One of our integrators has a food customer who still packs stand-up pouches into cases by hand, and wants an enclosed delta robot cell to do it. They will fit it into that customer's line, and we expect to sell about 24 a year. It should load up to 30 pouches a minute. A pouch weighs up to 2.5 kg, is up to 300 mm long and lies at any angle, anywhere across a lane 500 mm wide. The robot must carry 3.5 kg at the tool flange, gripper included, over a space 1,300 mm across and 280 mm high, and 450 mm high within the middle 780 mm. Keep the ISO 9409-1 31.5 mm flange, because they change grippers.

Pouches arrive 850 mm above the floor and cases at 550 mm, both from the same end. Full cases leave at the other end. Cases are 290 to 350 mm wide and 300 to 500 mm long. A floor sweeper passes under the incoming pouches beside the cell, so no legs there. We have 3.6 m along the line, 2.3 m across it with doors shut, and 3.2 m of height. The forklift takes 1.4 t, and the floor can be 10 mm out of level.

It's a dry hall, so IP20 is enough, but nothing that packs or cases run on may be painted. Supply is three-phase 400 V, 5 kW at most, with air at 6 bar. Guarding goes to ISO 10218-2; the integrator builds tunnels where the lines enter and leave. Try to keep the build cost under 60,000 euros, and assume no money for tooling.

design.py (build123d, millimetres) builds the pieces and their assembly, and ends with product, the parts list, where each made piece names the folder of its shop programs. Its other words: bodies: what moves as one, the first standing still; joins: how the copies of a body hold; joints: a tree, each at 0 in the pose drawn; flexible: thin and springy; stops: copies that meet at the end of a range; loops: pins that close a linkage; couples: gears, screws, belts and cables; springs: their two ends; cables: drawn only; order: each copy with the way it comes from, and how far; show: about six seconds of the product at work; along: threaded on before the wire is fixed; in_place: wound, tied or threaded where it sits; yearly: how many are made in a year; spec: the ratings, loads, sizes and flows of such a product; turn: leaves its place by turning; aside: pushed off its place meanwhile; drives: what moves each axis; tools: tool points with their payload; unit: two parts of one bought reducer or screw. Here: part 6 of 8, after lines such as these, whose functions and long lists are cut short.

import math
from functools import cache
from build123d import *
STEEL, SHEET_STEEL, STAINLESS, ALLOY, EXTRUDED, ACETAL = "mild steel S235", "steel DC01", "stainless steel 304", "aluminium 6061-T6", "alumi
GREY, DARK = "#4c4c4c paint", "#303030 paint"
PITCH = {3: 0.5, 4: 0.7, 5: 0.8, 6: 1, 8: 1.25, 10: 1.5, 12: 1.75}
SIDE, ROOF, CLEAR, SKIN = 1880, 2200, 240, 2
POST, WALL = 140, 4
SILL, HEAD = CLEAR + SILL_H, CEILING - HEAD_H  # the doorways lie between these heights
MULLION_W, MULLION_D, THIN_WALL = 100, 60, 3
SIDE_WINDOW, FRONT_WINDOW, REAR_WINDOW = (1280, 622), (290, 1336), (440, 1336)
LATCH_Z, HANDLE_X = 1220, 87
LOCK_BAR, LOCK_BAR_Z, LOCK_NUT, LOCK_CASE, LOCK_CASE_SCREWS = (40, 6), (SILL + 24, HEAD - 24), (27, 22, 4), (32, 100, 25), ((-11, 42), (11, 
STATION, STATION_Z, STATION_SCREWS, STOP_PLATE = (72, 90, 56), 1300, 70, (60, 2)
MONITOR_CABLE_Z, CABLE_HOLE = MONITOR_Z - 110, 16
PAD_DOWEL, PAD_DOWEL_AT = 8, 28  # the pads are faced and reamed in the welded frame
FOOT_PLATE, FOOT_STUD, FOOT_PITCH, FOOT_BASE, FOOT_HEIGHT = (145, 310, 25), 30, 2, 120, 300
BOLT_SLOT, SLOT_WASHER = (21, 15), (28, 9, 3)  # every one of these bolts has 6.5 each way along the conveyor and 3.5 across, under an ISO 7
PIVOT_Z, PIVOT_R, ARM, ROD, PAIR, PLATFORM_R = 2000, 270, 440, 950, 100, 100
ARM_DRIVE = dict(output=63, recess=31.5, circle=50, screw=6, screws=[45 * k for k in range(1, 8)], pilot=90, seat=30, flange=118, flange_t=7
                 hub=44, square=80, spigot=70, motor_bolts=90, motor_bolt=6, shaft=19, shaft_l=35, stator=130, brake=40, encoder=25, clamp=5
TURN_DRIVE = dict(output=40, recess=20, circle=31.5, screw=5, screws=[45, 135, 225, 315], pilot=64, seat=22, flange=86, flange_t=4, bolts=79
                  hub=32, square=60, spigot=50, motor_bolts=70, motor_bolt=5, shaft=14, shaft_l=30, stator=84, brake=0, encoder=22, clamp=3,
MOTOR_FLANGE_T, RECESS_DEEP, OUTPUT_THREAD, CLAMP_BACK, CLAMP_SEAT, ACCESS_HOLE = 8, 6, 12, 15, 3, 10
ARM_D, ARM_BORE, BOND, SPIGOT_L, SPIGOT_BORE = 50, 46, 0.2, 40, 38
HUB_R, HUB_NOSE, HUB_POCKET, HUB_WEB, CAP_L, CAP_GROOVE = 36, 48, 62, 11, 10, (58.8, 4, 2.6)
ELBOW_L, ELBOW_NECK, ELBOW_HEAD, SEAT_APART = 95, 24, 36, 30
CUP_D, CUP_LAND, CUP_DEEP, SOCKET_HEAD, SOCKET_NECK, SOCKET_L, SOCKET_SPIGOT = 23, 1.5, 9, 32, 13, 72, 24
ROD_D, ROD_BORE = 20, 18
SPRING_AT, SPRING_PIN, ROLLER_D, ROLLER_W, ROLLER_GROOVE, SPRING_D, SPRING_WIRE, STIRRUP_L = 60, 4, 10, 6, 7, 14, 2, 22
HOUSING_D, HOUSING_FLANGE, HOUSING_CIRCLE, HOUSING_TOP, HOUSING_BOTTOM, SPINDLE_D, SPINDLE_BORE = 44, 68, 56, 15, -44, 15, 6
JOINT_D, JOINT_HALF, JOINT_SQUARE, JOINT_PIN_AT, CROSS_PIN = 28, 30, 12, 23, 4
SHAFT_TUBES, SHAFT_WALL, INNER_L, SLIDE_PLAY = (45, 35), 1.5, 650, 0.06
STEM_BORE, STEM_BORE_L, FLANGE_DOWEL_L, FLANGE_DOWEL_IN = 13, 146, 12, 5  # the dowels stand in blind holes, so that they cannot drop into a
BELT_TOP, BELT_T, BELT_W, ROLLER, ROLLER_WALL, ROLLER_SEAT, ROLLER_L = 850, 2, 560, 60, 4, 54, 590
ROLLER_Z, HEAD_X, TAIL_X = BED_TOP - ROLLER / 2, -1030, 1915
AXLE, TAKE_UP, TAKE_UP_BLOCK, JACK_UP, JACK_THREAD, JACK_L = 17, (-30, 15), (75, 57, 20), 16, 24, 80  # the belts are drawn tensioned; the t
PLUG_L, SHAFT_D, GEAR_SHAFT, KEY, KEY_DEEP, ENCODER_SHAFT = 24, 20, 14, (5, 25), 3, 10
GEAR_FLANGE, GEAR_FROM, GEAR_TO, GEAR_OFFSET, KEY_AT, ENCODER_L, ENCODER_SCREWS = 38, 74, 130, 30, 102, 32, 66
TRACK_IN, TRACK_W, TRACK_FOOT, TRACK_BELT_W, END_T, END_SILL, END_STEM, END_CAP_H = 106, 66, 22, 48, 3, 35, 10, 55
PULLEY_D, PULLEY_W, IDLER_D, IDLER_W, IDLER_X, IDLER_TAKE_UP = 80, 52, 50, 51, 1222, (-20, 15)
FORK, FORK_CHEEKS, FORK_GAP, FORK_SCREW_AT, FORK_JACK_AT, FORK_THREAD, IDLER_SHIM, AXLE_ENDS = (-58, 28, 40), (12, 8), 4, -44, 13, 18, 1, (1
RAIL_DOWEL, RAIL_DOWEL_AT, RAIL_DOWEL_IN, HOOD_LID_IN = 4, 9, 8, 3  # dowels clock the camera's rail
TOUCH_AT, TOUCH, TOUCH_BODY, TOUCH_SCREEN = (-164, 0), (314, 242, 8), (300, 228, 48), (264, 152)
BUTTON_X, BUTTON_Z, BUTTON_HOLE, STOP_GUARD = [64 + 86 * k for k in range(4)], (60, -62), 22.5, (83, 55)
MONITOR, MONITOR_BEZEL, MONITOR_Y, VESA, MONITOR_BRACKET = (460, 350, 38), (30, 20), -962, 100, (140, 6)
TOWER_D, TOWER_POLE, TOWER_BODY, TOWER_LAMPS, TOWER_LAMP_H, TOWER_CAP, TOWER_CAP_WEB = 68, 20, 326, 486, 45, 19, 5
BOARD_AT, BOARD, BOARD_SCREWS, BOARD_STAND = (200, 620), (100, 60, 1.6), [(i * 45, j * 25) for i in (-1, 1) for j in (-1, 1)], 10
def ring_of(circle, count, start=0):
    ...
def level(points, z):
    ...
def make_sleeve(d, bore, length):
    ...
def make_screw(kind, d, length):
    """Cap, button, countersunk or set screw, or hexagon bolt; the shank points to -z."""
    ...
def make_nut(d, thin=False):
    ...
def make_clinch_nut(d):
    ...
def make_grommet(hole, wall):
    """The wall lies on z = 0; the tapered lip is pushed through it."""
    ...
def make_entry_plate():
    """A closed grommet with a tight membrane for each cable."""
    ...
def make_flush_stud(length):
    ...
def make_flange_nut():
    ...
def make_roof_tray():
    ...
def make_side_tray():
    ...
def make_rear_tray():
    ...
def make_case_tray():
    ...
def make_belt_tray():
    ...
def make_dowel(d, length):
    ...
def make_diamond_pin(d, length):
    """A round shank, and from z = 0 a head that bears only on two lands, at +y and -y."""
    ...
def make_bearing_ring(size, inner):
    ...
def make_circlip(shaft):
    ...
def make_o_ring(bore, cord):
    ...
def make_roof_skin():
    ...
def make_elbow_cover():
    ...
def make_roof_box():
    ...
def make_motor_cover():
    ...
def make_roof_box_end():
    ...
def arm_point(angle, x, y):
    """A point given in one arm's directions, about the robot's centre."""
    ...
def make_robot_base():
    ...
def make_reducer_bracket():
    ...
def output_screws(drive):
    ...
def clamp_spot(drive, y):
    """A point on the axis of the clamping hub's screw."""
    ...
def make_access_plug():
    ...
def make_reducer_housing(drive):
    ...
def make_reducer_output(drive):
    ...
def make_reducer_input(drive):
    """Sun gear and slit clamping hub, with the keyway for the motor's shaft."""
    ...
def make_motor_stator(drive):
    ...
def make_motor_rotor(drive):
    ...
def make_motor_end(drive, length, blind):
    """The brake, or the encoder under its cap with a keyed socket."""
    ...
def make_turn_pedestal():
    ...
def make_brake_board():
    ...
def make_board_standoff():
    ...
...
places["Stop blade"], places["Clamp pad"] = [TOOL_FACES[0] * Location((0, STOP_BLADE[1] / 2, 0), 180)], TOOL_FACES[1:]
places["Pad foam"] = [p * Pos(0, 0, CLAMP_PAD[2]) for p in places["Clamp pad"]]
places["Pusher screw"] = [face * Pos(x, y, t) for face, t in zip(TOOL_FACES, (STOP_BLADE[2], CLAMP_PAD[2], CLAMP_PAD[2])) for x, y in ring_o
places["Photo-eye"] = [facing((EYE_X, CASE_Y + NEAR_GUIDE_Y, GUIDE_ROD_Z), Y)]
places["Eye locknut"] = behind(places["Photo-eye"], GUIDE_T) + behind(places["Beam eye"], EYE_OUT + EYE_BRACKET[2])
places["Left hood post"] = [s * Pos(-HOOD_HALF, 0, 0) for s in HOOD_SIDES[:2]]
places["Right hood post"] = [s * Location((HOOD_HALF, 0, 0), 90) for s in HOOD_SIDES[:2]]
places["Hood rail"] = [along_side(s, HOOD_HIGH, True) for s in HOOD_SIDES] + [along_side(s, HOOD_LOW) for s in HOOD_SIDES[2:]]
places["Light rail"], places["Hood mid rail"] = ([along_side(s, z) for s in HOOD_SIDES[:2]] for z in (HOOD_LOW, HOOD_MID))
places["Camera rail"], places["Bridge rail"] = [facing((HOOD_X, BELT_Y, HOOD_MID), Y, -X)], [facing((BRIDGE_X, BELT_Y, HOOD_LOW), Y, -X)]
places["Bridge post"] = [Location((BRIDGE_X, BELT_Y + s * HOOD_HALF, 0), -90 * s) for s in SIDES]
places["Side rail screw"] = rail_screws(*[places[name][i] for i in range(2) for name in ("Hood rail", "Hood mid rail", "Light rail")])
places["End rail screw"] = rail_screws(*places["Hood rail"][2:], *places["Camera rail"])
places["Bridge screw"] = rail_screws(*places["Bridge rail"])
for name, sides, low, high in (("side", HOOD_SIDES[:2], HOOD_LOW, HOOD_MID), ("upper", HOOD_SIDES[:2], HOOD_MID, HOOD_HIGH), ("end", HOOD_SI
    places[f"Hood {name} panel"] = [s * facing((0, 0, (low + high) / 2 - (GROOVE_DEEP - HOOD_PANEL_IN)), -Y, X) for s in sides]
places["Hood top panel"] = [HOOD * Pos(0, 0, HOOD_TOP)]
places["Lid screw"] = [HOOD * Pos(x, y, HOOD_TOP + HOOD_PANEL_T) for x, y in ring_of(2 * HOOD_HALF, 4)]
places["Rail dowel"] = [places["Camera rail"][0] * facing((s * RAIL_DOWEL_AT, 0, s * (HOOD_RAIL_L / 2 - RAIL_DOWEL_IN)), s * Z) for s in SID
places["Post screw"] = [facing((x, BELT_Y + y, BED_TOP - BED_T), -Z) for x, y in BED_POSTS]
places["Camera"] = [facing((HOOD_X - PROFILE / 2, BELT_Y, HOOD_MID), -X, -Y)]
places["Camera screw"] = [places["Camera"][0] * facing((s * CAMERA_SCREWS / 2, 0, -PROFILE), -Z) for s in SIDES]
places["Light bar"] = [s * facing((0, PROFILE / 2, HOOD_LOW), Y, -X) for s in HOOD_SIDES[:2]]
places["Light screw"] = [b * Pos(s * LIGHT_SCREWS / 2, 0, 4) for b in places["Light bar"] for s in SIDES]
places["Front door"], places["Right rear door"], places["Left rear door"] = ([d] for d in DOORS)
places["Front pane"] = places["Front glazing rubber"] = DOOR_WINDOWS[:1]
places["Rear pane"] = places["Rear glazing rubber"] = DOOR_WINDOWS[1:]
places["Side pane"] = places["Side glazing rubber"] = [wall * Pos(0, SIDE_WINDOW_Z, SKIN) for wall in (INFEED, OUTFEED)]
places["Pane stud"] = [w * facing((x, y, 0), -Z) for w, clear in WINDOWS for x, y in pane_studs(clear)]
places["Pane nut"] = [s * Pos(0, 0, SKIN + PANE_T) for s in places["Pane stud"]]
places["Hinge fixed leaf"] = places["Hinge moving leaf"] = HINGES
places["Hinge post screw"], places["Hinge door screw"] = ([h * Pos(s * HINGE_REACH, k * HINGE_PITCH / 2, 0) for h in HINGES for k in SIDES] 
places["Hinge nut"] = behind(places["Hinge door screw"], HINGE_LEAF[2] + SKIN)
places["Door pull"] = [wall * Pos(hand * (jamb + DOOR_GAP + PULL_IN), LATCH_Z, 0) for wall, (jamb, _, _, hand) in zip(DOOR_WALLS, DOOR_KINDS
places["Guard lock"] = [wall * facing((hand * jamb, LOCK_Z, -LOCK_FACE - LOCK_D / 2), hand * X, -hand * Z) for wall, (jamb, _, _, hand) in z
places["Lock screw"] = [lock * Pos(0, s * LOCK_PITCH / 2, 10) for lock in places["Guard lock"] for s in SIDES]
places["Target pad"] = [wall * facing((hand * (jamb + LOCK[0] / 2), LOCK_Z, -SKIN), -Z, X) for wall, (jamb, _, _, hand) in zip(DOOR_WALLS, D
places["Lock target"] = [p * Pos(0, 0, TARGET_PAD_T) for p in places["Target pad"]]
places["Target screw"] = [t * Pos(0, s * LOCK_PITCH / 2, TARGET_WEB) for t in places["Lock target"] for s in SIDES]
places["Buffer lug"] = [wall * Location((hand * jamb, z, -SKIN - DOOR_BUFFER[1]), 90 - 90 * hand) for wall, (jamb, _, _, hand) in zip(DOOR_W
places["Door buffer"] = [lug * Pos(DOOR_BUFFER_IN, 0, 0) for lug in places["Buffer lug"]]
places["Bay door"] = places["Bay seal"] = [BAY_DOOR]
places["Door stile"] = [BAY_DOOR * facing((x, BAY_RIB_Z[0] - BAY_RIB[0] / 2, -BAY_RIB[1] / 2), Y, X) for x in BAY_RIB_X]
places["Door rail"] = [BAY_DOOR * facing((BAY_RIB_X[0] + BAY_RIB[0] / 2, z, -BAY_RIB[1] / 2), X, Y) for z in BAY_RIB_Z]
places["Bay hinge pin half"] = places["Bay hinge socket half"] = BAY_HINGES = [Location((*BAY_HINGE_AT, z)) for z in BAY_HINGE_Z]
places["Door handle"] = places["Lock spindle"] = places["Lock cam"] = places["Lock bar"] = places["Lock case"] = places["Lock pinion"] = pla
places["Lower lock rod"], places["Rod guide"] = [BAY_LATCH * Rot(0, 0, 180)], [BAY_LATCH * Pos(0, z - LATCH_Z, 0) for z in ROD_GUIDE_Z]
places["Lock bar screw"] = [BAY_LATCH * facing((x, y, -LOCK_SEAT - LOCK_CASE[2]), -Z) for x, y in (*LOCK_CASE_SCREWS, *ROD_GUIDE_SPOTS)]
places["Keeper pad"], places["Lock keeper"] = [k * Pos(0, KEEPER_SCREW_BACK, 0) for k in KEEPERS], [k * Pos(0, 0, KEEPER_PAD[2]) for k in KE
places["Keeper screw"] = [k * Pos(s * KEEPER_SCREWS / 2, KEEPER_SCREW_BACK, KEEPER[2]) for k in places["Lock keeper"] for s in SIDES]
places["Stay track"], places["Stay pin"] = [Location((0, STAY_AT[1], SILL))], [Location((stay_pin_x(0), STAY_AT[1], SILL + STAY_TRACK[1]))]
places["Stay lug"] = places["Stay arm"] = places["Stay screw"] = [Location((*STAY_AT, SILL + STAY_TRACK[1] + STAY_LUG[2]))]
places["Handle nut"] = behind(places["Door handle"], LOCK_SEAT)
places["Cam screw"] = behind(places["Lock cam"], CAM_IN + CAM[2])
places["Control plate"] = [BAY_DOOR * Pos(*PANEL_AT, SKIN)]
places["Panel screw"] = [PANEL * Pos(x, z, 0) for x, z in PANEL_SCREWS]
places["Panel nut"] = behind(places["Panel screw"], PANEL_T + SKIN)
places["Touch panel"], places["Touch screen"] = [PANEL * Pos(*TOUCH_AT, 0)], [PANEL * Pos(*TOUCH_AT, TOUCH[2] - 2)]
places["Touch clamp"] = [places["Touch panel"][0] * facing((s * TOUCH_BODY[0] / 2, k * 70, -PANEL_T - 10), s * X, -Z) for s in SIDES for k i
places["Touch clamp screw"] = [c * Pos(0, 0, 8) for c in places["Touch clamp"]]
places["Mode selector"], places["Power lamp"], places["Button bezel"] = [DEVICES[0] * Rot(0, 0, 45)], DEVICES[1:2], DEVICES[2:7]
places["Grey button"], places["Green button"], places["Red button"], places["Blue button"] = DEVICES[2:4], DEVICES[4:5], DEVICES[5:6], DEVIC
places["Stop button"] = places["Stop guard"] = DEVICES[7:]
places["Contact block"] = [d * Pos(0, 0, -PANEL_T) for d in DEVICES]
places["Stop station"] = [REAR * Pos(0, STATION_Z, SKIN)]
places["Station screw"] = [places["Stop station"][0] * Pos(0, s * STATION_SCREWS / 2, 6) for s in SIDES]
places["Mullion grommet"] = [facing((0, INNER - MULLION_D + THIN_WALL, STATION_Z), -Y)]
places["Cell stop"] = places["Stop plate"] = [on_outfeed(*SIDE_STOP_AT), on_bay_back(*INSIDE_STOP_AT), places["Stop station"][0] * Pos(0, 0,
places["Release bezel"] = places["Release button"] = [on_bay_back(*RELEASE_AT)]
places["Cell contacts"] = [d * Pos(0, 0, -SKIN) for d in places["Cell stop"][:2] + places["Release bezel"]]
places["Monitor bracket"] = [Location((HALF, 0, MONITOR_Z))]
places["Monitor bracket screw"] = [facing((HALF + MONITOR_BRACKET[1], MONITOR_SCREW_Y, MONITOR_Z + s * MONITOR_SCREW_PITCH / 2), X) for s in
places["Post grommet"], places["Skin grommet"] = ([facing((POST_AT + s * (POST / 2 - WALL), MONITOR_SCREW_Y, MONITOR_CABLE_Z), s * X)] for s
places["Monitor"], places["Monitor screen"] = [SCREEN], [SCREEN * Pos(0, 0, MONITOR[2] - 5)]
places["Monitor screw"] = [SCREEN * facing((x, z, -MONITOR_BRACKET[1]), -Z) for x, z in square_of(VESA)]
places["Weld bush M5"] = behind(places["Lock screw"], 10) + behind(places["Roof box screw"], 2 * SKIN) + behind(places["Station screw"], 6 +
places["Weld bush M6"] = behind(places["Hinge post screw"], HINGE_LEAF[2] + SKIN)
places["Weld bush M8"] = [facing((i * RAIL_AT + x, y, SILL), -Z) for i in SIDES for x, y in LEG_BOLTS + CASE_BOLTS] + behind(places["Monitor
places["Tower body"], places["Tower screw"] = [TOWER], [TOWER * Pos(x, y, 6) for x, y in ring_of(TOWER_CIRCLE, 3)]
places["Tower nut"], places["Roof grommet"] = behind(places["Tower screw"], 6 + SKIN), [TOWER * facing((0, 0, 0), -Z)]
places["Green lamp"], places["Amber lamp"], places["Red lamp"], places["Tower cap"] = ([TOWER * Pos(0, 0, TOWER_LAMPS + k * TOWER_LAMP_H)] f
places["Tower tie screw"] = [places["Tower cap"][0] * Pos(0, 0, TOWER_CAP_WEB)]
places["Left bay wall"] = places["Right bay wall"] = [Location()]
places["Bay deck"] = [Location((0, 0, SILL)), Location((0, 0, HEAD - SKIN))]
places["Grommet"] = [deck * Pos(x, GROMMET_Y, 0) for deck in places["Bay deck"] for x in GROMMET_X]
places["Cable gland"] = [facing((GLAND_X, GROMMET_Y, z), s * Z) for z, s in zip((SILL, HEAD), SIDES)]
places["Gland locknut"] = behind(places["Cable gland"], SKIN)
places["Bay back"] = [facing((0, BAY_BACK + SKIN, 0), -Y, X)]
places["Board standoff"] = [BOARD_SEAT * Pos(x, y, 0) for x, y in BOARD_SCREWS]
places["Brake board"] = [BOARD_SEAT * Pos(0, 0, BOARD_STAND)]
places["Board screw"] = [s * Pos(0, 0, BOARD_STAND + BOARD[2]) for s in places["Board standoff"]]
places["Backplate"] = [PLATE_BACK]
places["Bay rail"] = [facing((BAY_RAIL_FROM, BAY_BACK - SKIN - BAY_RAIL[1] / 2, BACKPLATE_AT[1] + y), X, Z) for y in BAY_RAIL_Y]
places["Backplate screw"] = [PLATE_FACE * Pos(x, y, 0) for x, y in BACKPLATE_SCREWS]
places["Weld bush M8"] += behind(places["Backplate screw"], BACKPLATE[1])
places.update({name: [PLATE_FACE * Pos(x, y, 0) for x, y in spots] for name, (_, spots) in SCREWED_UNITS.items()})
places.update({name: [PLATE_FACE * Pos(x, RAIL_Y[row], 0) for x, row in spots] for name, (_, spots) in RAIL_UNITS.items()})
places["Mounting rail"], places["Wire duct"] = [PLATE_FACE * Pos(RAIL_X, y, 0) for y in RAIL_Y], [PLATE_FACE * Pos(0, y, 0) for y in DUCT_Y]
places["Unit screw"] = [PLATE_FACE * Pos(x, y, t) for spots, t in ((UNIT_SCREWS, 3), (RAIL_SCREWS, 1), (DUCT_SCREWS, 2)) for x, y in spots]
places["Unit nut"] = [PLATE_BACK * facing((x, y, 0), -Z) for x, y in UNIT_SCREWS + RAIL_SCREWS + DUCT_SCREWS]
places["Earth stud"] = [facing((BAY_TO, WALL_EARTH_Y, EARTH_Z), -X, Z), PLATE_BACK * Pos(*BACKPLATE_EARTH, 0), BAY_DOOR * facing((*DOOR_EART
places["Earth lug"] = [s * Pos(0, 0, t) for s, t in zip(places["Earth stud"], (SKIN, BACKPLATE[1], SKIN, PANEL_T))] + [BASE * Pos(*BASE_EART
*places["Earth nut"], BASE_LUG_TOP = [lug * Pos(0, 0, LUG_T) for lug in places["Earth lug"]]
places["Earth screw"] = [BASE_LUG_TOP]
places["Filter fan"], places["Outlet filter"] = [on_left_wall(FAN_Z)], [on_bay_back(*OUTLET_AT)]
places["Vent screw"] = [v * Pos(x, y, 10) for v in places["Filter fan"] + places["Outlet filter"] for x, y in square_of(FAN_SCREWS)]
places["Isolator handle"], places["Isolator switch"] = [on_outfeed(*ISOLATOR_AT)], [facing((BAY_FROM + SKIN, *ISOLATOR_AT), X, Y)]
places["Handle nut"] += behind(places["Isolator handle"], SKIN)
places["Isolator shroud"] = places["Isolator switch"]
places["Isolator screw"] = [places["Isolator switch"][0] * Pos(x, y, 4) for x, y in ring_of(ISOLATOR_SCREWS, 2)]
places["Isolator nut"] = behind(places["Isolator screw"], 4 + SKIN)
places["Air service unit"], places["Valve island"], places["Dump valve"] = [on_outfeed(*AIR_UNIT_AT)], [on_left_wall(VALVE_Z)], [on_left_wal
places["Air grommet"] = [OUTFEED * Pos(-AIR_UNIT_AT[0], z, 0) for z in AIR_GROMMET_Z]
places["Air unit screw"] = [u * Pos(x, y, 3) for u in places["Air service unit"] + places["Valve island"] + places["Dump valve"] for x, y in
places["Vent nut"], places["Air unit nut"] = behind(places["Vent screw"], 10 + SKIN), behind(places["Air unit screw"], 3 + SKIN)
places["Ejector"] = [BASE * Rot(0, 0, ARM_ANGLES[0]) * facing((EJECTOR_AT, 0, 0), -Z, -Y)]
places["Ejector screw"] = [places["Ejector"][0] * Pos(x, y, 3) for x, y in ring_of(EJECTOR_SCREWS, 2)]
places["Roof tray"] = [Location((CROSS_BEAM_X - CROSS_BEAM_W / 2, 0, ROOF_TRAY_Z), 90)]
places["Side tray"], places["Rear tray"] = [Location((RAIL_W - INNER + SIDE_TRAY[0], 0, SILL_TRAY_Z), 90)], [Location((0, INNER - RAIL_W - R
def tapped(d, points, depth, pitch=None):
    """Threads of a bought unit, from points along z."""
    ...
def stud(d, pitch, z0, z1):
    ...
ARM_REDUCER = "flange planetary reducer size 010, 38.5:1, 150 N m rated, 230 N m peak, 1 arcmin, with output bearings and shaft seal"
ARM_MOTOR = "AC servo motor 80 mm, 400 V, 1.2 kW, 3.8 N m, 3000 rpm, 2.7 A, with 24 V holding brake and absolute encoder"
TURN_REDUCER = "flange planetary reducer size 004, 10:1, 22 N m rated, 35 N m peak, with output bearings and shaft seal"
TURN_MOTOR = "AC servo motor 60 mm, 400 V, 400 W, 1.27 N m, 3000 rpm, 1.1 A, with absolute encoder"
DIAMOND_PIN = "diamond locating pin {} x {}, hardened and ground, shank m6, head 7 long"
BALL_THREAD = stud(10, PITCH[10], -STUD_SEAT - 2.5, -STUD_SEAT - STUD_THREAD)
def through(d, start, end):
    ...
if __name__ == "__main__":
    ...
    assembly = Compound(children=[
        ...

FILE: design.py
        *[p * make_roof_skin() for p in places["Roof skin"]],  # Roof skin
        *[p * make_elbow_cover() for p in places["Elbow cover"]],  # Elbow cover
        *[p * make_roof_box() for p in places["Roof box"]],  # Roof box
        *[p * make_roof_box_end() for p in places["Roof box end"]],  # Roof box end
        *[p * make_motor_cover() for p in places["Motor cover"]],  # Motor cover
        *[p * make_screw("button", 5, 10) for p in places["Roof box screw"]],  # Roof box screw
        *[p * make_roof_tray() for p in places["Roof tray"]],  # Roof tray
        *[p * make_side_tray() for p in places["Side tray"]],  # Side tray
        *[p * make_rear_tray() for p in places["Rear tray"]],  # Rear tray
        *[p * make_robot_base() for p in places["Robot base"]],  # Robot base
        *[p * make_sleeve(30, 17, 3) for p in places["Mount washer"]],  # Mount washer
        *[p * make_screw("cap", 16, 40) for p in places["Mount bolt"]],  # Mount bolt
        *[p * make_dowel(PAD_DOWEL, 30) for p in places["Mount dowel"]],  # Mount dowel
        *[p * make_turn_pedestal() for p in places["Turn pedestal"]],  # Turn pedestal
        *[p * make_screw("cap", 5, 20) for p in places["Pedestal screw"]],  # Pedestal screw
        *[p * make_reducer_bracket() for p in places["Reducer bracket"]],  # Reducer bracket
        *[p * make_screw("cap", 10, 40) for p in places["Bracket screw"]],  # Bracket screw
        *[p * make_dowel(6, 24) for p in places["Bracket dowel"]],  # Bracket dowel
        *[p * make_diamond_pin(6, 16) for p in places["Bracket diamond pin"]],  # Bracket diamond pin
        *[p * make_reducer_housing(ARM_DRIVE) for p in places["Arm reducer housing"]],  # Arm reducer housing
        *[p * make_reducer_output(ARM_DRIVE) for p in places["Arm reducer output"]],  # Arm reducer output
        *[p * make_reducer_input(ARM_DRIVE) for p in places["Arm reducer input"]],  # Arm reducer input
        *[p * make_screw("cap", 5, ARM_DRIVE["clamp_l"]) for p in places["Arm clamp screw"]],  # Arm clamp screw
        *[p * make_access_plug() for p in places["Arm access plug"]],  # Arm access plug
        *[p * make_screw("cap", 5, 20) for p in places["Arm reducer screw"]],  # Arm reducer screw
        *[p * make_motor_stator(ARM_DRIVE) for p in places["Arm motor stator"]],  # Arm motor stator
        *[p * make_motor_rotor(ARM_DRIVE) for p in places["Arm motor rotor"]],  # Arm motor rotor
        *[p * make_motor_end(ARM_DRIVE, ARM_DRIVE["brake"], False) for p in places["Arm motor brake"]],  # Arm motor brake
        *[p * make_motor_end(ARM_DRIVE, ARM_DRIVE["encoder"], True) for p in places["Arm motor encoder"]],  # Arm motor encoder
        *[p * make_screw("cap", 6, 20) for p in places["Arm motor screw"]],  # Arm motor screw
        *[p * make_reducer_housing(TURN_DRIVE) for p in places["Turn reducer housing"]],  # Turn reducer housing
        *[p * make_reducer_output(TURN_DRIVE) for p in places["Turn reducer output"]],  # Turn reducer output
        *[p * make_reducer_input(TURN_DRIVE) for p in places["Turn reducer input"]],  # Turn reducer input
        *[p * make_screw("cap", 3, TURN_DRIVE["clamp_l"]) for p in places["Turn clamp screw"]],  # Turn clamp screw
        *[p * make_access_plug() for p in places["Turn access plug"]],  # Turn access plug
        *[p * make_screw("cap", 4, 12) for p in places["Turn reducer screw"]],  # Turn reducer screw
        *[p * make_motor_stator(TURN_DRIVE) for p in places["Turn motor stator"]],  # Turn motor stator
        *[p * make_motor_rotor(TURN_DRIVE) for p in places["Turn motor rotor"]],  # Turn motor rotor
        *[p * make_motor_end(TURN_DRIVE, TURN_DRIVE["encoder"], True) for p in places["Turn motor encoder"]],  # Turn motor encoder
        *[p * make_screw("cap", 5, 16) for p in places["Turn motor screw"]],  # Turn motor screw
        *[p * make_board_standoff() for p in places["Board standoff"]],  # Board standoff
        *[p * make_brake_board() for p in places["Brake board"]],  # Brake board
        *[p * make_screw("cap", 3, 6) for p in places["Board screw"]],  # Board screw
        *[p * make_arm_hub() for p in places["Arm hub"]],  # Arm hub
        *[p * make_screw("cap", 6, 20) for p in places["Hub screw"]],  # Hub screw
        *[p * make_diamond_pin(6, 16) for p in places["Hub dowel"]],  # Hub dowel
        *[p * make_hub_cap() for p in places["Hub cap"]],  # Hub cap
        *[p * make_o_ring(58, 2) for p in places["Cap seal"]],  # Cap seal
        *[p * make_sleeve(ARM_D, ARM_BORE, ARM - ELBOW_L - HUB_NOSE) for p in places["Arm tube"]],  # Arm tube
        *[p * make_elbow() for p in places["Elbow"]],  # Elbow
        *[p * make_ball_stud() for p in places["Elbow ball"]],  # Elbow ball
        *[p * make_ball_stud() for p in places["Platform ball"]],  # Platform ball
        *[p * make_sleeve(ROD_D, ROD_BORE, ROD - 2 * SOCKET_L) for p in places["Rod tube"]],  # Rod tube
        *[p * make_socket() for p in places["Socket"]],  # Socket
        *[p * make_bearing_cup() for p in places["Bearing cup"]],  # Bearing cup
        *[p * make_dowel(SPRING_PIN, ROD_D + 2 * ROLLER_W) for p in places["Spring pin"]],  # Spring pin
        *[p * make_spring_roller() for p in places["Spring roller"]],  # Spring roller
        *[p * make_rod_spring() for p in places["Rod spring"]],  # Rod spring
        *[p * make_hose_clip(ARM_D) for p in places["Arm hose clip"]],  # Arm hose clip
        *[p * make_hose_clip(ROD_D) for p in places["Rod hose clip"]],  # Rod hose clip
        *[p * make_platform() for p in places["Platform"]],  # Platform
        *[p * make_spindle_housing() for p in places["Spindle housing"]],  # Spindle housing
        *[p * make_screw("cap", 4, 16) for p in places["Housing screw"]],  # Housing screw
        *[p * make_bearing_ring(6002, True) for p in places["Spindle bearing inner ring"]],  # Spindle bearing inner ring
        *[p * make_bearing_ring(6002, False) for p in places["Spindle bearing outer ring"]],  # Spindle bearing outer ring
        *[p * make_o_ring(SPINDLE_D, 2) for p in places["Spindle seal"]],  # Spindle seal
        *[p * make_hose_fitting() for p in places["Vacuum fitting"]],  # Vacuum fitting
        *[p * make_spindle() for p in places["Spindle"]],  # Spindle
        *[p * make_circlip(SPINDLE_D) for p in places["Spindle circlip"]],  # Spindle circlip
        *[p * make_shaft_coupling() for p in places["Shaft coupling"]],  # Shaft coupling
        *[p * make_screw("cap", 5, 16) for p in places["Coupling screw"]],  # Coupling screw
        *[p * make_diamond_pin(5, FLANGE_DOWEL_L) for p in places["Flange dowel"]],  # Flange dowel
        *[p * make_joint_yoke() for p in places["Joint yoke"]],  # Joint yoke
        *[p * make_joint_cross() for p in places["Joint cross"]],  # Joint cross
        *[p * make_spring_pin(JOINT_D) for p in places["Joint pin"]],  # Joint pin
        *[p * make_upper_head() for p in places["Upper head"]],  # Upper head
        *[p * make_lower_head() for p in places["Lower head"]],  # Lower head
        *[p * make_spring_pin(SHAFT_TUBES[0]) for p in places["Upper head pin"]],  # Upper head pin
        *[p * make_spring_pin(SHAFT_TUBES[1]) for p in places["Lower head pin"]],  # Lower head pin
        *[p * make_outer_tube() for p in places["Outer tube"]],  # Outer tube
        *[p * make_inner_tube() for p in places["Inner tube"]],  # Inner tube
        *[p * make_wide_pad() for p in places["Wide pad"]],  # Wide pad
        *[p * make_pad_shim() for p in places["Pad shim"]],  # Pad shim
        *[p * make_large_buffer() for p in places["Large buffer"]],  # Large buffer
        *[p * make_gripper_stem() for p in places["Gripper stem"]],  # Gripper stem
        *[p * make_o_ring(17, 1.5) for p in places["Pilot seal"]],  # Pilot seal
        *[p * make_o_ring(9.5, 1.5) for p in places["Stem seal"]],  # Stem seal
        *[p * make_screw("cap", 5, 16) for p in places["Stem screw"]],  # Stem screw
        *[p * make_gripper_bar() for p in places["Gripper bar"]],  # Gripper bar
        *[p * make_screw("set", 8, 6) for p in places["Bar plug"]],  # Bar plug
        *[p * make_screw("cap", 6, 40) for p in places["Bar screw"]],  # Bar screw
        *[p * make_cup_fitting() for p in places["Cup fitting"]],  # Cup fitting
        *[p * make_suction_cup() for p in places["Suction cup"]],  # Suction cup
        *[p * make_bearing_unit_housing() for p in places["Bearing unit housing"]],  # Bearing unit housing
        *[p * make_bearing_unit_ring() for p in places["Bearing unit ring"]],  # Bearing unit ring
        *[p * make_screw("set", 6, 5) for p in places["Grub screw"]],  # Grub screw
        *[p * make_gear_spacer() for p in places["Gear spacer"]],  # Gear spacer
        *[p * make_screw("hexagon", 10, 65) for p in places["Gear bolt"]],  # Gear bolt
        *[p * make_screw("hexagon", 10, 30) for p in places["Bearing bolt"]],  # Bearing bolt
        *[p * make_nut(10) for p in places["Bearing nut"]],  # Bearing nut
        *[p * make_gearmotor_case() for p in places["Gearmotor case"]],  # Gearmotor case
        *[p * make_gearmotor_hub() for p in places["Gearmotor hub"]],  # Gearmotor hub
        *[p * make_drive_key() for p in places["Drive key"]],  # Drive key
        *[p * make_belt_encoder_case() for p in places["Belt encoder case"]],  # Belt encoder case
        *[p * make_sleeve(16, ENCODER_SHAFT, ENCODER_L + 1) for p in places["Belt encoder hub"]],  # Belt encoder hub
        *[p * make_screw("cap", 4, 10) for p in places["Encoder screw"]],  # Encoder screw
        *[p * make_shaft_end_plate() for p in places["Shaft end plate"]],  # Shaft end plate
        *[p * make_screw("cap", 5, 16) for p in places["Shaft end screw"]],  # Shaft end screw
        *[p * make_drive_journal() for p in places["Drive journal"]],  # Drive journal
        *[p * make_plain_journal() for p in places["Plain journal"]],  # Plain journal
        *[p * make_roller_tube() for p in places["Roller tube"]],  # Roller tube
        *[p * make_belt_side() for p in places["Belt side"]],  # Belt side
        *[p * make_belt_bed() for p in places["Belt bed"]],  # Belt bed
        *[p * make_bed_tie() for p in places["Bed tie"]],  # Bed tie
        *[p * make_belt_tray() for p in places["Belt tray"]],  # Belt tray
        *[p * make_eye_bracket() for p in places["Eye bracket"]],  # Eye bracket
        *[p * make_photo_eye() for p in places["Beam eye"]],  # Beam eye
        *[p * make_hood_gusset() for p in places["Hood gusset"]],  # Hood gusset
        *[p * make_tail_plug() for p in places["Tail plug"]],  # Tail plug
        *[p * make_bearing_ring(6003, True) for p in places["Tail bearing inner ring"]],  # Tail bearing inner ring
        *[p * make_bearing_ring(6003, False) for p in places["Tail bearing outer ring"]],  # Tail bearing outer ring
        *[p * make_tail_axle() for p in places["Tail axle"]],  # Tail axle
        *[p * make_axle_spacer() for p in places["Axle spacer"]],  # Axle spacer
        *[p * make_take_up_block() for p in places["Take-up block"]],  # Take-up block
        *[p * make_screw("set", 8, JACK_L) for p in places["Take-up screw"]],  # Take-up screw
        *[p * make_nip_bar() for p in places["Nip bar"]],  # Nip bar
        *[p * make_screw("button", 8, 20) for p in places["Axle screw"]],  # Axle screw
        *[p * make_belt((HEAD_X, ROLLER), (TAIL_X, ROLLER), BELT_W) for p in places["Infeed belt"]],  # Infeed belt
        *[p * make_stand_foot() for p in places["Stand foot"]],  # Stand foot
        *[p * make_stand_leg() for p in places["Stand leg"]],  # Stand leg
        *[p * make_stand_bar() for p in places["Stand bar"]],  # Stand bar
        *[p * make_stand_cleat() for p in places["Stand cleat"]],  # Stand cleat
        *[p * make_screw("button", 5, 16) for p in places["Cleat screw"]],  # Cleat screw
        *[p * make_sleeve(*SLOT_WASHER) for p in places["Stand washer"]],  # Stand washer
        *[p * make_screw("cap", 8, 25) for p in places["Stand bolt"]],  # Stand bolt
        *[p * make_trough() for p in places["Trough"]],  # Trough
        *[p * make_near_track() for p in places["Near track"]],  # Near track
        *[p * make_far_track() for p in places["Far track"]],  # Far track
        *[p * make_trough_end() for p in places["Trough end"]],  # Trough end
        *[p * make_trough_rib() for p in places["Trough rib"]],  # Trough rib
        *[p * make_trough_bulkhead() for p in places["Trough bulkhead"]],  # Trough bulkhead
        *[p * make_nip_filler() for p in places["Nip filler"]],  # Nip filler
        *[p * make_pulley_guard() for p in places["Pulley guard"]],  # Pulley guard
        *[p * make_screw("button", 5, 10) for p in places["Guard screw"]],  # Guard screw
        *[p * make_clinch_nut(5) for p in places["Guard nut"]],  # Guard nut
        *[p * make_case_plate() for p in places["Case plate"]],  # Case plate
        *[p * make_sleeve(*SLOT_WASHER) for p in places["Case washer"]],  # Case washer
        *[p * make_screw("cap", 8, 25) for p in places["Case bolt"]],  # Case bolt
        *[p * make_jack_plate() for p in places["Jack plate"]],  # Jack plate
        *[p * make_jack_block() for p in places["Jack block"]],  # Jack block
        *[p * make_screw("hexagon", 12, 60) for p in places["Jack bolt"]],  # Jack bolt
        *[p * make_nut(12) for p in places["Jack nut"]],  # Jack nut
        *[p * make_case_shaft() for p in places["Case shaft"]],  # Case shaft
        *[p * make_case_pulley() for p in places["Case pulley"]],  # Case pulley
        *[p * make_screw("set", 8, 20) for p in places["Pulley set screw"]],  # Pulley set screw
        *[p * make_case_idler() for p in places["Case idler"]],  # Case idler
        *[p * make_idler_axle() for p in places["Idler axle"]],  # Idler axle
        *[p * make_bearing_ring(6001, True) for p in places["Idler bearing inner ring"]],  # Idler bearing inner ring
        *[p * make_bearing_ring(6001, False) for p in places["Idler bearing outer ring"]],  # Idler bearing outer ring
        *[p * make_idler_fork() for p in places["Idler fork"]],  # Idler fork
        *[p * make_sleeve(16, 12.1, IDLER_SHIM) for p in places["Idler shim"]],  # Idler shim
        *[p * make_idler_spacer() for p in places["Idler spacer"]],  # Idler spacer
        *[p * make_screw("button", 6, 16) for p in places["Idler screw"]],  # Idler screw
        *[p * make_screw("hexagon", 6, 50) for p in places["Idler jack screw"]],  # Idler jack screw
        *[p * make_belt((HEAD_X, PULLEY_D), (IDLER_X, IDLER_D), TRACK_BELT_W) for p in places["Case belt"]],  # Case belt
        *[p * make_guide_post() for p in places["Guide post"]],  # Guide post
        *[p * make_screw("cap", 8, 16) for p in places["Guide post screw"]],  # Guide post screw
        *[p * make_star_knob() for p in places["Star knob"]],  # Star knob
        *[p * make_near_guide() for p in places["Near guide"]],  # Near guide
        *[p * make_far_guide() for p in places["Far guide"]],  # Far guide
        *[p * make_guide_rod() for p in places["Guide rod"]],  # Guide rod
        *[p * make_clamp_plate() for p in places["Clamp plate"]],  # Clamp plate
        *[p * make_case_tray() for p in places["Case tray"]],  # Case tray
        *[p * make_stop_base() for p in places["Stop base"]],  # Stop base
        *[p * make_cylinder_body() for p in places["Cylinder body"]],  # Cylinder body
        *[p * make_cylinder_rod() for p in places["Cylinder rod"]],  # Cylinder rod
        *[p * make_screw("button", 5, 12) for p in places["Cylinder screw"]],  # Cylinder screw
        *[p * make_screw("button", 5, 16) for p in places["Stop screw"]],  # Stop screw
        *[p * make_stop_blade() for p in places["Stop blade"]],  # Stop blade
        *[p * make_clamp_pad() for p in places["Clamp pad"]],  # Clamp pad
        *[p * make_pad_foam() for p in places["Pad foam"]],  # Pad foam
        *[p * make_screw("button", 6, 12) for p in places["Pusher screw"]],  # Pusher screw
        *[p * make_photo_eye() for p in places["Photo-eye"]],  # Photo-eye
        *[p * make_nut(12, True) for p in places["Eye locknut"]],  # Eye locknut
        *[p * make_left_hood_post() for p in places["Left hood post"]],  # Left hood post
        *[p * make_right_hood_post() for p in places["Right hood post"]],  # Right hood post
        *[p * make_hood_rail() for p in places["Hood rail"]],  # Hood rail
        *[p * make_light_rail() for p in places["Light rail"]],  # Light rail
        *[p * make_hood_mid_rail() for p in places["Hood mid rail"]],  # Hood mid rail
        *[p * make_camera_rail() for p in places["Camera rail"]],  # Camera rail
        *[p * make_bridge_post() for p in places["Bridge post"]],  # Bridge post
        *[p * make_bridge_rail() for p in places["Bridge rail"]],  # Bridge rail
        *[p * make_screw("button", 5, 20) for p in places["Side rail screw"]],  # Side rail screw
        *[p * make_screw("button", 5, 20) for p in places["End rail screw"]],  # End rail screw
        *[p * make_screw("button", 5, 20) for p in places["Bridge screw"]],  # Bridge screw
        *[p * make_hood_side_panel() for p in places["Hood side panel"]],  # Hood side panel
        *[p * make_hood_upper_panel() for p in places["Hood upper panel"]],  # Hood upper panel
        *[p * make_hood_end_panel() for p in places["Hood end panel"]],  # Hood end panel
        *[p * make_hood_top_panel() for p in places["Hood top panel"]],  # Hood top panel
        *[p * make_screw("button", 5, 12) for p in places["Lid screw"]],  # Lid screw
        *[p * make_dowel(RAIL_DOWEL, 2 * RAIL_DOWEL_IN) for p in places["Rail dowel"]],  # Rail dowel
        *[p * make_screw("cap", 6, 16) for p in places["Post screw"]],  # Post screw
        *[p * make_camera() for p in places["Camera"]],  # Camera
        *[p * make_screw("cap", 4, 35) for p in places["Camera screw"]],  # Camera screw
        *[p * make_light_bar() for p in places["Light bar"]],  # Light bar
        *[p * make_screw("cap", 5, 16) for p in places["Light screw"]],  # Light screw
        *[p * make_front_door() for p in places["Front door"]],  # Front door
        *[p * make_right_rear_door() for p in places["Right rear door"]],  # Right rear door
        *[p * make_left_rear_door() for p in places["Left rear door"]],  # Left rear door
        *[p * make_front_pane() for p in places["Front pane"]],  # Front pane
        *[p * make_rear_pane() for p in places["Rear pane"]],  # Rear pane
        *[p * make_side_pane() for p in places["Side pane"]],  # Side pane
        *[p * make_glazing_rubber(FRONT_WINDOW) for p in places["Front glazing rubber"]],  # Front glazing rubber
        *[p * make_glazing_rubber(REAR_WINDOW) for p in places["Rear glazing rubber"]],  # Rear glazing rubber
        *[p * make_glazing_rubber(SIDE_WINDOW) for p in places["Side glazing rubber"]],  # Side glazing rubber
        *[p * make_flush_stud(16) for p in places["Pane stud"]],  # Pane stud
        *[p * make_flange_nut() for p in places["Pane nut"]],  # Pane nut
        *[p * make_hinge_leaf(True) for p in places["Hinge fixed leaf"]],  # Hinge fixed leaf
        *[p * make_hinge_leaf(False) for p in places["Hinge moving leaf"]],  # Hinge moving leaf
        *[p * make_screw("countersunk", 6, 20) for p in places["Hinge post screw"]],  # Hinge post screw
        *[p * make_screw("countersunk", 6, 16) for p in places["Hinge door screw"]],  # Hinge door screw
        *[p * make_clinch_nut(6) for p in places["Hinge nut"]],  # Hinge nut
        *[p * make_door_pull() for p in places["Door pull"]],  # Door pull
        *[p * make_guard_lock() for p in places["Guard lock"]],  # Guard lock
        *[p * make_screw("cap", 5, 16) for p in places["Lock screw"]],  # Lock screw
        *[p * make_target_pad() for p in places["Target pad"]],  # Target pad
        *[p * make_lock_target() for p in places["Lock target"]],  # Lock target
        *[p * make_screw("button", 5, 16) for p in places["Target screw"]],  # Target screw
        *[p * make_buffer_lug() for p in places["Buffer lug"]],  # Buffer lug
        *[p * make_door_buffer() for p in places["Door buffer"]],  # Door buffer
        *[p * make_bay_door() for p in places["Bay door"]],  # Bay door
        *[p * make_door_stile() for p in places["Door stile"]],  # Door stile
        *[p * make_door_rail() for p in places["Door rail"]],  # Door rail
        *[p * make_bay_seal() for p in places["Bay seal"]],  # Bay seal
        *[p * make_bay_hinge(True) for p in places["Bay hinge pin half"]],  # Bay hinge pin half
        *[p * make_bay_hinge(False) for p in places["Bay hinge socket half"]],  # Bay hinge socket half
        *[p * make_door_handle() for p in places["Door handle"]],  # Door handle
        *[p * make_lock_spindle() for p in places["Lock spindle"]],  # Lock spindle
        *[p * make_lock_cam() for p in places["Lock cam"]],  # Lock cam
        *[p * make_screw("button", 5, 10) for p in places["Cam screw"]],  # Cam screw
        *[p * make_lock_bar() for p in places["Lock bar"]],  # Lock bar
        *[p * make_lock_case() for p in places["Lock case"]],  # Lock case
        *[p * make_lock_pinion() for p in places["Lock pinion"]],  # Lock pinion
        *[p * make_lock_rod(HEAD - LATCH_Z) for p in places["Upper lock rod"]],  # Upper lock rod
        *[p * make_lock_rod(LATCH_Z - SILL) for p in places["Lower lock rod"]],  # Lower lock rod
        *[p * make_rod_guide() for p in places["Rod guide"]],  # Rod guide
        *[p * make_screw("cap", 4, 30) for p in places["Lock bar screw"]],  # Lock bar screw
        *[p * make_keeper_pad() for p in places["Keeper pad"]],  # Keeper pad
        *[p * make_lock_keeper() for p in places["Lock keeper"]],  # Lock keeper
        *[p * make_screw("button", 5, 12) for p in places["Keeper screw"]],  # Keeper screw
        *[p * make_stay_track() for p in places["Stay track"]],  # Stay track
        *[p * make_stay_lug() for p in places["Stay lug"]],  # Stay lug
        *[p * make_stay_arm() for p in places["Stay arm"]],  # Stay arm
        *[p * make_stay_pin() for p in places["Stay pin"]],  # Stay pin
        *[p * make_stay_screw() for p in places["Stay screw"]],  # Stay screw
        *[p * make_sleeve(*LOCK_NUT) for p in places["Handle nut"]],  # Handle nut
        *[p * make_control_plate() for p in places["Control plate"]],  # Control plate
        *[p * make_screw("button", 5, 10) for p in places["Panel screw"]],  # Panel screw
        *[p * make_clinch_nut(5) for p in places["Panel nut"]],  # Panel nut
        *[p * make_touch_panel() for p in places["Touch panel"]],  # Touch panel

        *[p * make_screen(*TOUCH_SCREEN) for p in places["Touch screen"]],  # Touch screen
        *[p * make_touch_clamp() for p in places["Touch clamp"]],  # Touch clamp
        *[p * make_screw("cap", 4, 16) for p in places["Touch clamp screw"]],  # Touch clamp screw
        *[p * make_button_head("selector") for p in places["Mode selector"]],  # Mode selector
        *[p * make_button_head("lamp") for p in places["Power lamp"]],  # Power lamp
        *[p * make_button_head("push") for p in places["Button bezel"]],  # Button bezel
        *[p * make_button_cap() for p in places["Grey button"]],  # Grey button
        *[p * make_button_cap() for p in places["Green button"]],  # Green button
        *[p * make_button_cap() for p in places["Red button"]],  # Red button
        *[p * make_button_cap() for p in places["Blue button"]],  # Blue button
        *[p * make_button_head("stop") for p in places["Stop button"]],  # Stop button
        *[p * make_stop_guard() for p in places["Stop guard"]],  # Stop guard
        *[p * make_contact_block() for p in places["Contact block"]],  # Contact block
        *[p * make_button_head("stop") for p in places["Cell stop"]],  # Cell stop
        *[p * make_sleeve(STOP_PLATE[0], BUTTON_HOLE, STOP_PLATE[1]) for p in places["Stop plate"]],  # Stop plate
        *[p * make_stop_station() for p in places["Stop station"]],  # Stop station
        *[p * make_screw("cap", 5, 16) for p in places["Station screw"]],  # Station screw
        *[p * make_button_head("push") for p in places["Release bezel"]],  # Release bezel
        *[p * make_button_cap() for p in places["Release button"]],  # Release button
        *[p * make_contact_block() for p in places["Cell contacts"]],  # Cell contacts
        *[p * make_monitor_bracket() for p in places["Monitor bracket"]],  # Monitor bracket
        *[p * make_screw("cap", 8, 20) for p in places["Monitor bracket screw"]],  # Monitor bracket screw
        *[p * make_monitor() for p in places["Monitor"]],  # Monitor
        *[p * make_screen(MONITOR[0] - 2 * MONITOR_BEZEL[0], MONITOR[1] - 2 * MONITOR_BEZEL[1]) for p in places["Monitor screen"]],  # Monitor screen
        *[p * make_screw("cap", 4, 12) for p in places["Monitor screw"]],  # Monitor screw
        *[p * make_tower_body() for p in places["Tower body"]],  # Tower body
        *[p * make_tower_tier(TOWER_LAMP_H, 0.6) for p in places["Green lamp"]],  # Green lamp
        *[p * make_tower_tier(TOWER_LAMP_H, 0.6) for p in places["Amber lamp"]],  # Amber lamp
        *[p * make_tower_tier(TOWER_LAMP_H, 0.6) for p in places["Red lamp"]],  # Red lamp
        *[p * make_tower_cap() for p in places["Tower cap"]],  # Tower cap
        *[p * make_screw("cap", 4, 150) for p in places["Tower tie screw"]],  # Tower tie screw
        *[p * make_screw("cap", 4, 12) for p in places["Tower screw"]],  # Tower screw
        *[p * make_clinch_nut(4) for p in places["Tower nut"]],  # Tower nut
        *[p * make_grommet(CABLE_HOLE, SKIN) for p in places["Roof grommet"]],  # Roof grommet
        *[p * make_grommet(CABLE_HOLE, WALL) for p in places["Post grommet"]],  # Post grommet
        *[p * make_grommet(CABLE_HOLE, WALL + SKIN) for p in places["Skin grommet"]],  # Skin grommet
        *[p * make_grommet(CABLE_HOLE, THIN_WALL) for p in places["Mullion grommet"]],  # Mullion grommet
        *[p * make_grommet(CABLE_HOLE, SKIN) for p in places["Air grommet"]],  # Air grommet
        *[p * make_left_bay_wall() for p in places["Left bay wall"]],  # Left bay wall
        *[p * make_right_bay_wall() for p in places["Right bay wall"]],  # Right bay wall
        *[p * make_bay_deck() for p in places["Bay deck"]],  # Bay deck
        *[p * make_entry_plate() for p in places["Grommet"]],  # Grommet
        *[p * make_cable_gland() for p in places["Cable gland"]],  # Cable gland
        *[p * make_gland_locknut() for p in places["Gland locknut"]],  # Gland locknut
        *[p * make_bay_back() for p in places["Bay back"]],  # Bay back
        *[p * make_backplate() for p in places["Backplate"]],  # Backplate
        *[p * make_bay_rail() for p in places["Bay rail"]],  # Bay rail
        *[p * make_screw("cap", 8, 16) for p in places["Backplate screw"]],  # Backplate screw
        *[p * make_screwed_unit("Servo drive") for p in places["Servo drive"]],  # Servo drive
        *[p * make_screwed_unit("Braking resistor") for p in places["Braking resistor"]],  # Braking resistor
        *[p * make_screwed_unit("Inverter") for p in places["Inverter"]],  # Inverter
        *[p * make_screwed_unit("Vision computer") for p in places["Vision computer"]],  # Vision computer
        *[p * make_screwed_unit("Mains filter") for p in places["Mains filter"]],  # Mains filter
        *[p * make_mounting_rail() for p in places["Mounting rail"]],  # Mounting rail
        *[p * make_wire_duct() for p in places["Wire duct"]],  # Wire duct
        *[p * make_rail_unit("Power supply") for p in places["Power supply"]],  # Power supply
        *[p * make_rail_unit("Motion controller") for p in places["Motion controller"]],  # Motion controller
        *[p * make_rail_unit("Input and output unit") for p in places["Input and output unit"]],  # Input and output unit
        *[p * make_rail_unit("Safety relay") for p in places["Safety relay"]],  # Safety relay
        *[p * make_rail_unit("Network switch") for p in places["Network switch"]],  # Network switch
        *[p * make_rail_unit("Remote access router") for p in places["Remote access router"]],  # Remote access router
        *[p * make_rail_unit("Main breaker") for p in places["Main breaker"]],  # Main breaker
        *[p * make_rail_unit("Branch breaker") for p in places["Branch breaker"]],  # Branch breaker
        *[p * make_rail_unit("Electronic fuse") for p in places["Electronic fuse"]],  # Electronic fuse
        *[p * make_rail_unit("Contactor") for p in places["Contactor"]],  # Contactor
        *[p * make_rail_unit("Terminal row") for p in places["Terminal row"]],  # Terminal row
        *[p * make_rail_unit("Earth block") for p in places["Earth block"]],  # Earth block
        *[p * make_screw("cap", 5, 8) for p in places["Unit screw"]],  # Unit screw
        *[p * make_clinch_nut(5) for p in places["Unit nut"]],  # Unit nut
        *[p * make_flush_stud(12) for p in places["Earth stud"]],  # Earth stud
        *[p * make_earth_lug() for p in places["Earth lug"]],  # Earth lug
        *[p * make_nut(5) for p in places["Earth nut"]],  # Earth nut
        *[p * make_screw("cap", 5, 10) for p in places["Earth screw"]],  # Earth screw
        *[p * make_bay_vent(True) for p in places["Filter fan"]],  # Filter fan
        *[p * make_bay_vent(False) for p in places["Outlet filter"]],  # Outlet filter
        *[p * make_screw("cap", 4, 16) for p in places["Vent screw"]],  # Vent screw
        *[p * make_clinch_nut(4) for p in places["Vent nut"]],  # Vent nut
        *[p * make_isolator_handle() for p in places["Isolator handle"]],  # Isolator handle
        *[p * make_isolator_switch() for p in places["Isolator switch"]],  # Isolator switch
        *[p * make_isolator_shroud() for p in places["Isolator shroud"]],  # Isolator shroud
        *[p * make_screw("cap", 4, 10) for p in places["Isolator screw"]],  # Isolator screw
        *[p * make_clinch_nut(4) for p in places["Isolator nut"]],  # Isolator nut
        *[p * make_air_unit("service") for p in places["Air service unit"]],  # Air service unit
        *[p * make_air_unit("dump") for p in places["Dump valve"]],  # Dump valve
        *[p * make_air_unit("island") for p in places["Valve island"]],  # Valve island
        *[p * make_screw("cap", 5, 10) for p in places["Air unit screw"]],  # Air unit screw
        *[p * make_clinch_nut(5) for p in places["Air unit nut"]],  # Air unit nut
        *[p * make_ejector() for p in places["Ejector"]],  # Ejector
        *[p * make_screw("cap", 4, 10) for p in places["Ejector screw"]],  # Ejector screw
    ])

product = {
    "name": "Enclosed delta robot case packer",
    "yearly": 24,
    "pieces": {
        "Front post": {"folder": "front_post", "material": STEEL, "finish": GREY},
        "Rear post": {"folder": "rear_post", "material": STEEL, "finish": GREY},
        "Bay post": {"folder": "bay_post", "material": STEEL, "finish": GREY},
        "Sill": {"folder": "sill", "material": STEEL, "finish": GREY},
        "Side sill": {"folder": "side_sill", "material": STEEL, "finish": GREY},
        "Head rail": {"folder": "head_rail", "material": STEEL, "finish": GREY},
        "Cross rail": {"folder": "cross_rail", "material": STEEL, "finish": GREY},
        "Front mullion": {"folder": "front_mullion", "material": STEEL, "finish": GREY},
        "Rear mullion": {"folder": "rear_mullion", "material": STEEL, "finish": GREY},
        "Cross beam": {"folder": "cross_beam", "material": STEEL, "finish": GREY},
        "Long beam": {"folder": "long_beam", "material": STEEL, "finish": GREY},
        "Weld bush M5": {"folder": "weld_bush_m5", "material": STEEL, "finish": GREY},
        "Weld bush M6": {"folder": "weld_bush_m6", "material": STEEL, "finish": GREY},
        "Weld bush M8": {"folder": "weld_bush_m8", "material": STEEL, "finish": GREY},

        "Robot pad": {"folder": "robot_pad", "material": STEEL, "finish": GREY},
        "Bridge pad": {"folder": "bridge_pad", "material": STEEL, "finish": GREY},
        "Foot plate": {"folder": "foot_plate", "material": STEEL, "finish": GREY},
        "Castor bolt": {"bought": "ISO4762 M12x30"},
        "Levelling foot": {"bought": "levelling foot M30 x 2, base 120, 3000 kg", "material": "steel", "finish": "zinc steel", "grams": 3300, "threads": stud(FOOT_STUD, FOOT_PITCH, 60, FOOT_HEIGHT)},
        "Skirt lug": {"folder": "skirt_lug", "material": STEEL, "finish": GREY},
        "Long skirt": {"folder": "long_skirt", "material": SHEET_STEEL, "finish": GREY},
        "Short skirt": {"folder": "short_skirt", "material": SHEET_STEEL, "finish": GREY},
        "Skirt screw": {"bought": "ISO7380 M6x12"},
        "Anchor pad": {"folder": "anchor_pad", "material": STEEL, "finish": GREY},
        "Anchor upright": {"folder": "anchor_upright", "material": STEEL, "finish": DARK},
        "Anchor foot": {"folder": "anchor_foot", "material": STEEL, "finish": DARK},
        "Anchor gusset": {"folder": "anchor_gusset", "material": STEEL, "finish": DARK},
        "Anchor washer": {"bought": "ISO7089 M12"},
        "Anchor bolt": {"bought": "ISO4017 M12x30"},
        "Front skin": {"folder": "front_skin", "material": SHEET_STEEL, "finish": GREY},
        "Rear skin": {"folder": "rear_skin", "material": SHEET_STEEL, "finish": GREY},
        "Infeed skin": {"folder": "infeed_skin", "material": SHEET_STEEL, "finish": GREY},
        "Outfeed skin": {"folder": "outfeed_skin", "material": SHEET_STEEL, "finish": GREY},
        "Roof skin": {"folder": "roof_skin", "material": SHEET_STEEL, "finish": GREY},
        "Elbow cover": {"folder": "elbow_cover", "material": SHEET_STEEL, "finish": GREY},
        "Roof box": {"folder": "roof_box", "material": SHEET_STEEL, "finish": GREY},
        "Roof box end": {"folder": "roof_box_end", "material": SHEET_STEEL, "finish": GREY},
        "Motor cover": {"folder": "motor_cover", "material": SHEET_STEEL, "finish": GREY},
        "Roof box screw": {"bought": "ISO7380 M5x10"},
        "Roof tray": {"folder": "roof_tray", "material": SHEET_STEEL, "finish": GREY},
        "Side tray": {"folder": "side_tray", "material": SHEET_STEEL, "finish": GREY},
        "Rear tray": {"folder": "rear_tray", "material": SHEET_STEEL, "finish": GREY},
        "Robot base": {"folder": "robot_base", "material": ALLOY, "finish": "aluminium"},
        "Mount washer": {"bought": "ISO7089 M16"},
        "Mount bolt": {"bought": "ISO4762 M16x40"},
        "Mount dowel": {"bought": "ISO2338 8x30"},
        "Turn pedestal": {"folder": "turn_pedestal", "material": ALLOY, "finish": "aluminium"},
        "Pedestal screw": {"bought": "ISO4762 M5x20"},
        "Reducer bracket": {"folder": "reducer_bracket", "material": ALLOY, "finish": "aluminium"},
        "Bracket screw": {"bought": "ISO4762 M10x40"},
        "Bracket dowel": {"bought": "ISO2338 6x24"},
        "Bracket diamond pin": {"bought": DIAMOND_PIN.format(6, 16), "material": "steel", "finish": "bright steel", "grams": 2.9},
        "Arm reducer housing": {"bought": ARM_REDUCER, "material": "steel", "finish": "#1f3f8f paint", "grams": 2200, "threads": tapped(6, level(ring_of(ARM_DRIVE["motor_bolts"], 4, 45), ARM_DRIVE["face"]), -14)},
        "Arm reducer output": {"bought": ARM_REDUCER, "material": "steel", "finish": "bright steel", "grams": 900, "threads": tapped(6, level(output_screws(ARM_DRIVE), 0), OUTPUT_THREAD)},
        "Arm reducer input": {"bought": ARM_REDUCER, "material": "steel", "finish": "bright steel", "grams": 400, "threads": [through(5, clamp_spot(ARM_DRIVE, -0.75), clamp_spot(ARM_DRIVE, -16))]},
        "Arm clamp screw": {"bought": "ISO4762 M5x16"},
        "Arm access plug": {"bought": "sealing plug 10 mm", "material": "PA6", "finish": "black plastic", "grams": 1},
        "Arm reducer screw": {"bought": "ISO4762 M5x20"},
        "Arm motor stator": {"bought": ARM_MOTOR, "material": "aluminium", "finish": "black paint", "grams": 2600},
        "Arm motor rotor": {"bought": ARM_MOTOR, "material": "steel", "finish": "bright steel", "grams": 1100},
        "Arm motor brake": {"bought": ARM_MOTOR, "material": "steel", "finish": "dark grey paint", "grams": 750},
        "Arm motor encoder": {"bought": ARM_MOTOR, "material": "aluminium", "finish": "black plastic", "grams": 200},
        "Arm motor screw": {"bought": "ISO4762 M6x20"},
        "Turn reducer housing": {"bought": TURN_REDUCER, "material": "steel", "finish": "#1f3f8f paint", "grams": 900, "threads": tapped(5, level(ring_of(TURN_DRIVE["motor_bolts"], 4, 45), TURN_DRIVE["face"]), -14)},
        "Turn reducer output": {"bought": TURN_REDUCER, "material": "steel", "finish": "bright steel", "grams": 300, "threads": tapped(5, level(output_screws(TURN_DRIVE), 0), OUTPUT_THREAD)},
        "Turn reducer input": {"bought": TURN_REDUCER, "material": "steel", "finish": "bright steel", "grams": 150, "threads": [through(3, clamp_spot(TURN_DRIVE, -0.75), clamp_spot(TURN_DRIVE, -10))]},
        "Turn clamp screw": {"bought": "ISO4762 M3x8"},
        "Turn access plug": {"bought": "sealing plug 10 mm", "material": "PA6", "finish": "black plastic", "grams": 1},
        "Turn reducer screw": {"bought": "ISO4762 M4x12"},
        "Turn motor stator": {"bought": TURN_MOTOR, "material": "aluminium", "finish": "black paint", "grams": 850},
        "Turn motor rotor": {"bought": TURN_MOTOR, "material": "steel", "finish": "bright steel", "grams": 350},
        "Turn motor encoder": {"bought": TURN_MOTOR, "material": "aluminium", "finish": "black plastic", "grams": 110},
        "Turn motor screw": {"bought": "ISO4762 M5x16"},
        "Board standoff": {"bought": "hexagon standoff M3 x 10, male-female", "material": "brass", "finish": "nickel", "grams": 2, "threads": stud(3, PITCH[3], 0, -6) + tapped(3, [(0, 0, BOARD_STAND)], -7)},
        "Brake board": {"folder": "brake_board", "material": "FR4", "finish": "green"},
        "Board screw": {"bought": "ISO4762 M3x6"},
        "Arm hub": {"folder": "arm_hub", "material": ALLOY, "finish": "aluminium"},
        "Hub screw": {"bought": "ISO4762 M6x20"},
        "Hub dowel": {"bought": DIAMOND_PIN.format(6, 16), "material": "steel", "finish": "bright steel", "grams": 2.9},
        "Hub cap": {"folder": "hub_cap", "material": ACETAL, "finish": "black plastic"},
        "Cap seal": {"bought": "ORING 58x2"},
        "Arm tube": {"bought": "roll-wrapped carbon tube 50 x 46, ground, cut to 297", "material": "carbon fibre", "finish": "#38383a plastic", "grams": 140},
        "Elbow": {"folder": "elbow", "material": ALLOY, "finish": "aluminium", "threads": [through(10, (-SEAT_APART / 2, 0, 0), (SEAT_APART / 2, 0, 0))]},
        "Elbow ball": {"folder": "ball_stud", "material": "stainless steel 303", "finish": "stainless steel", "threads": BALL_THREAD},
        "Platform ball": {"folder": "ball_stud", "material": "stainless steel 303", "finish": "stainless steel", "threads": BALL_THREAD},
        "Rod tube": {"bought": "roll-wrapped carbon tube 20 x 18, ground, cut to 806", "material": "carbon fibre", "finish": "#202022 plastic", "grams": 75},
        "Socket": {"folder": "socket", "material": ALLOY, "finish": "aluminium"},
        "Bearing cup": {"folder": "bearing_cup", "material": ACETAL, "finish": "white plastic"},
        "Spring pin": {"bought": "ISO2338 4x32"},
        "Spring roller": {"folder": "spring_roller", "material": ACETAL, "finish": "white plastic"},
        "Rod spring": {"bought": "extension spring 2 x 14 with two stirrups, free length 88, 90 N at 100", "material": "stainless spring steel 301", "finish": "stainless steel", "grams": 32, "flexible": True},
        "Arm hose clip": {"bought": "snap-on hose clip, 50 tube to 8 hose", "material": "PA6", "finish": "black plastic", "grams": 5, "flexible": True},
        "Rod hose clip": {"bought": "snap-on hose clip, 20 tube to 8 hose", "material": "PA6", "finish": "black plastic", "grams": 3, "flexible": True},
        "Platform": {"folder": "platform", "material": ALLOY, "finish": "aluminium", "threads": [through(10, (*arm_point(a, PLATFORM_R, -SEAT_APART / 2), 0), (*arm_point(a, PLATFORM_R, SEAT_APART / 2), 0)) for a in (0, 120, 240)]},
        "Spindle housing": {"folder": "spindle_housing", "material": ALLOY, "finish": "aluminium"},
        "Housing screw": {"bought": "ISO4762 M4x16"},
        "Spindle bearing inner ring": {"bought": "BEARING 6002"},
        "Spindle bearing outer ring": {"bought": "BEARING 6002"},
        "Spindle seal": {"bought": "ORING 15x2"},
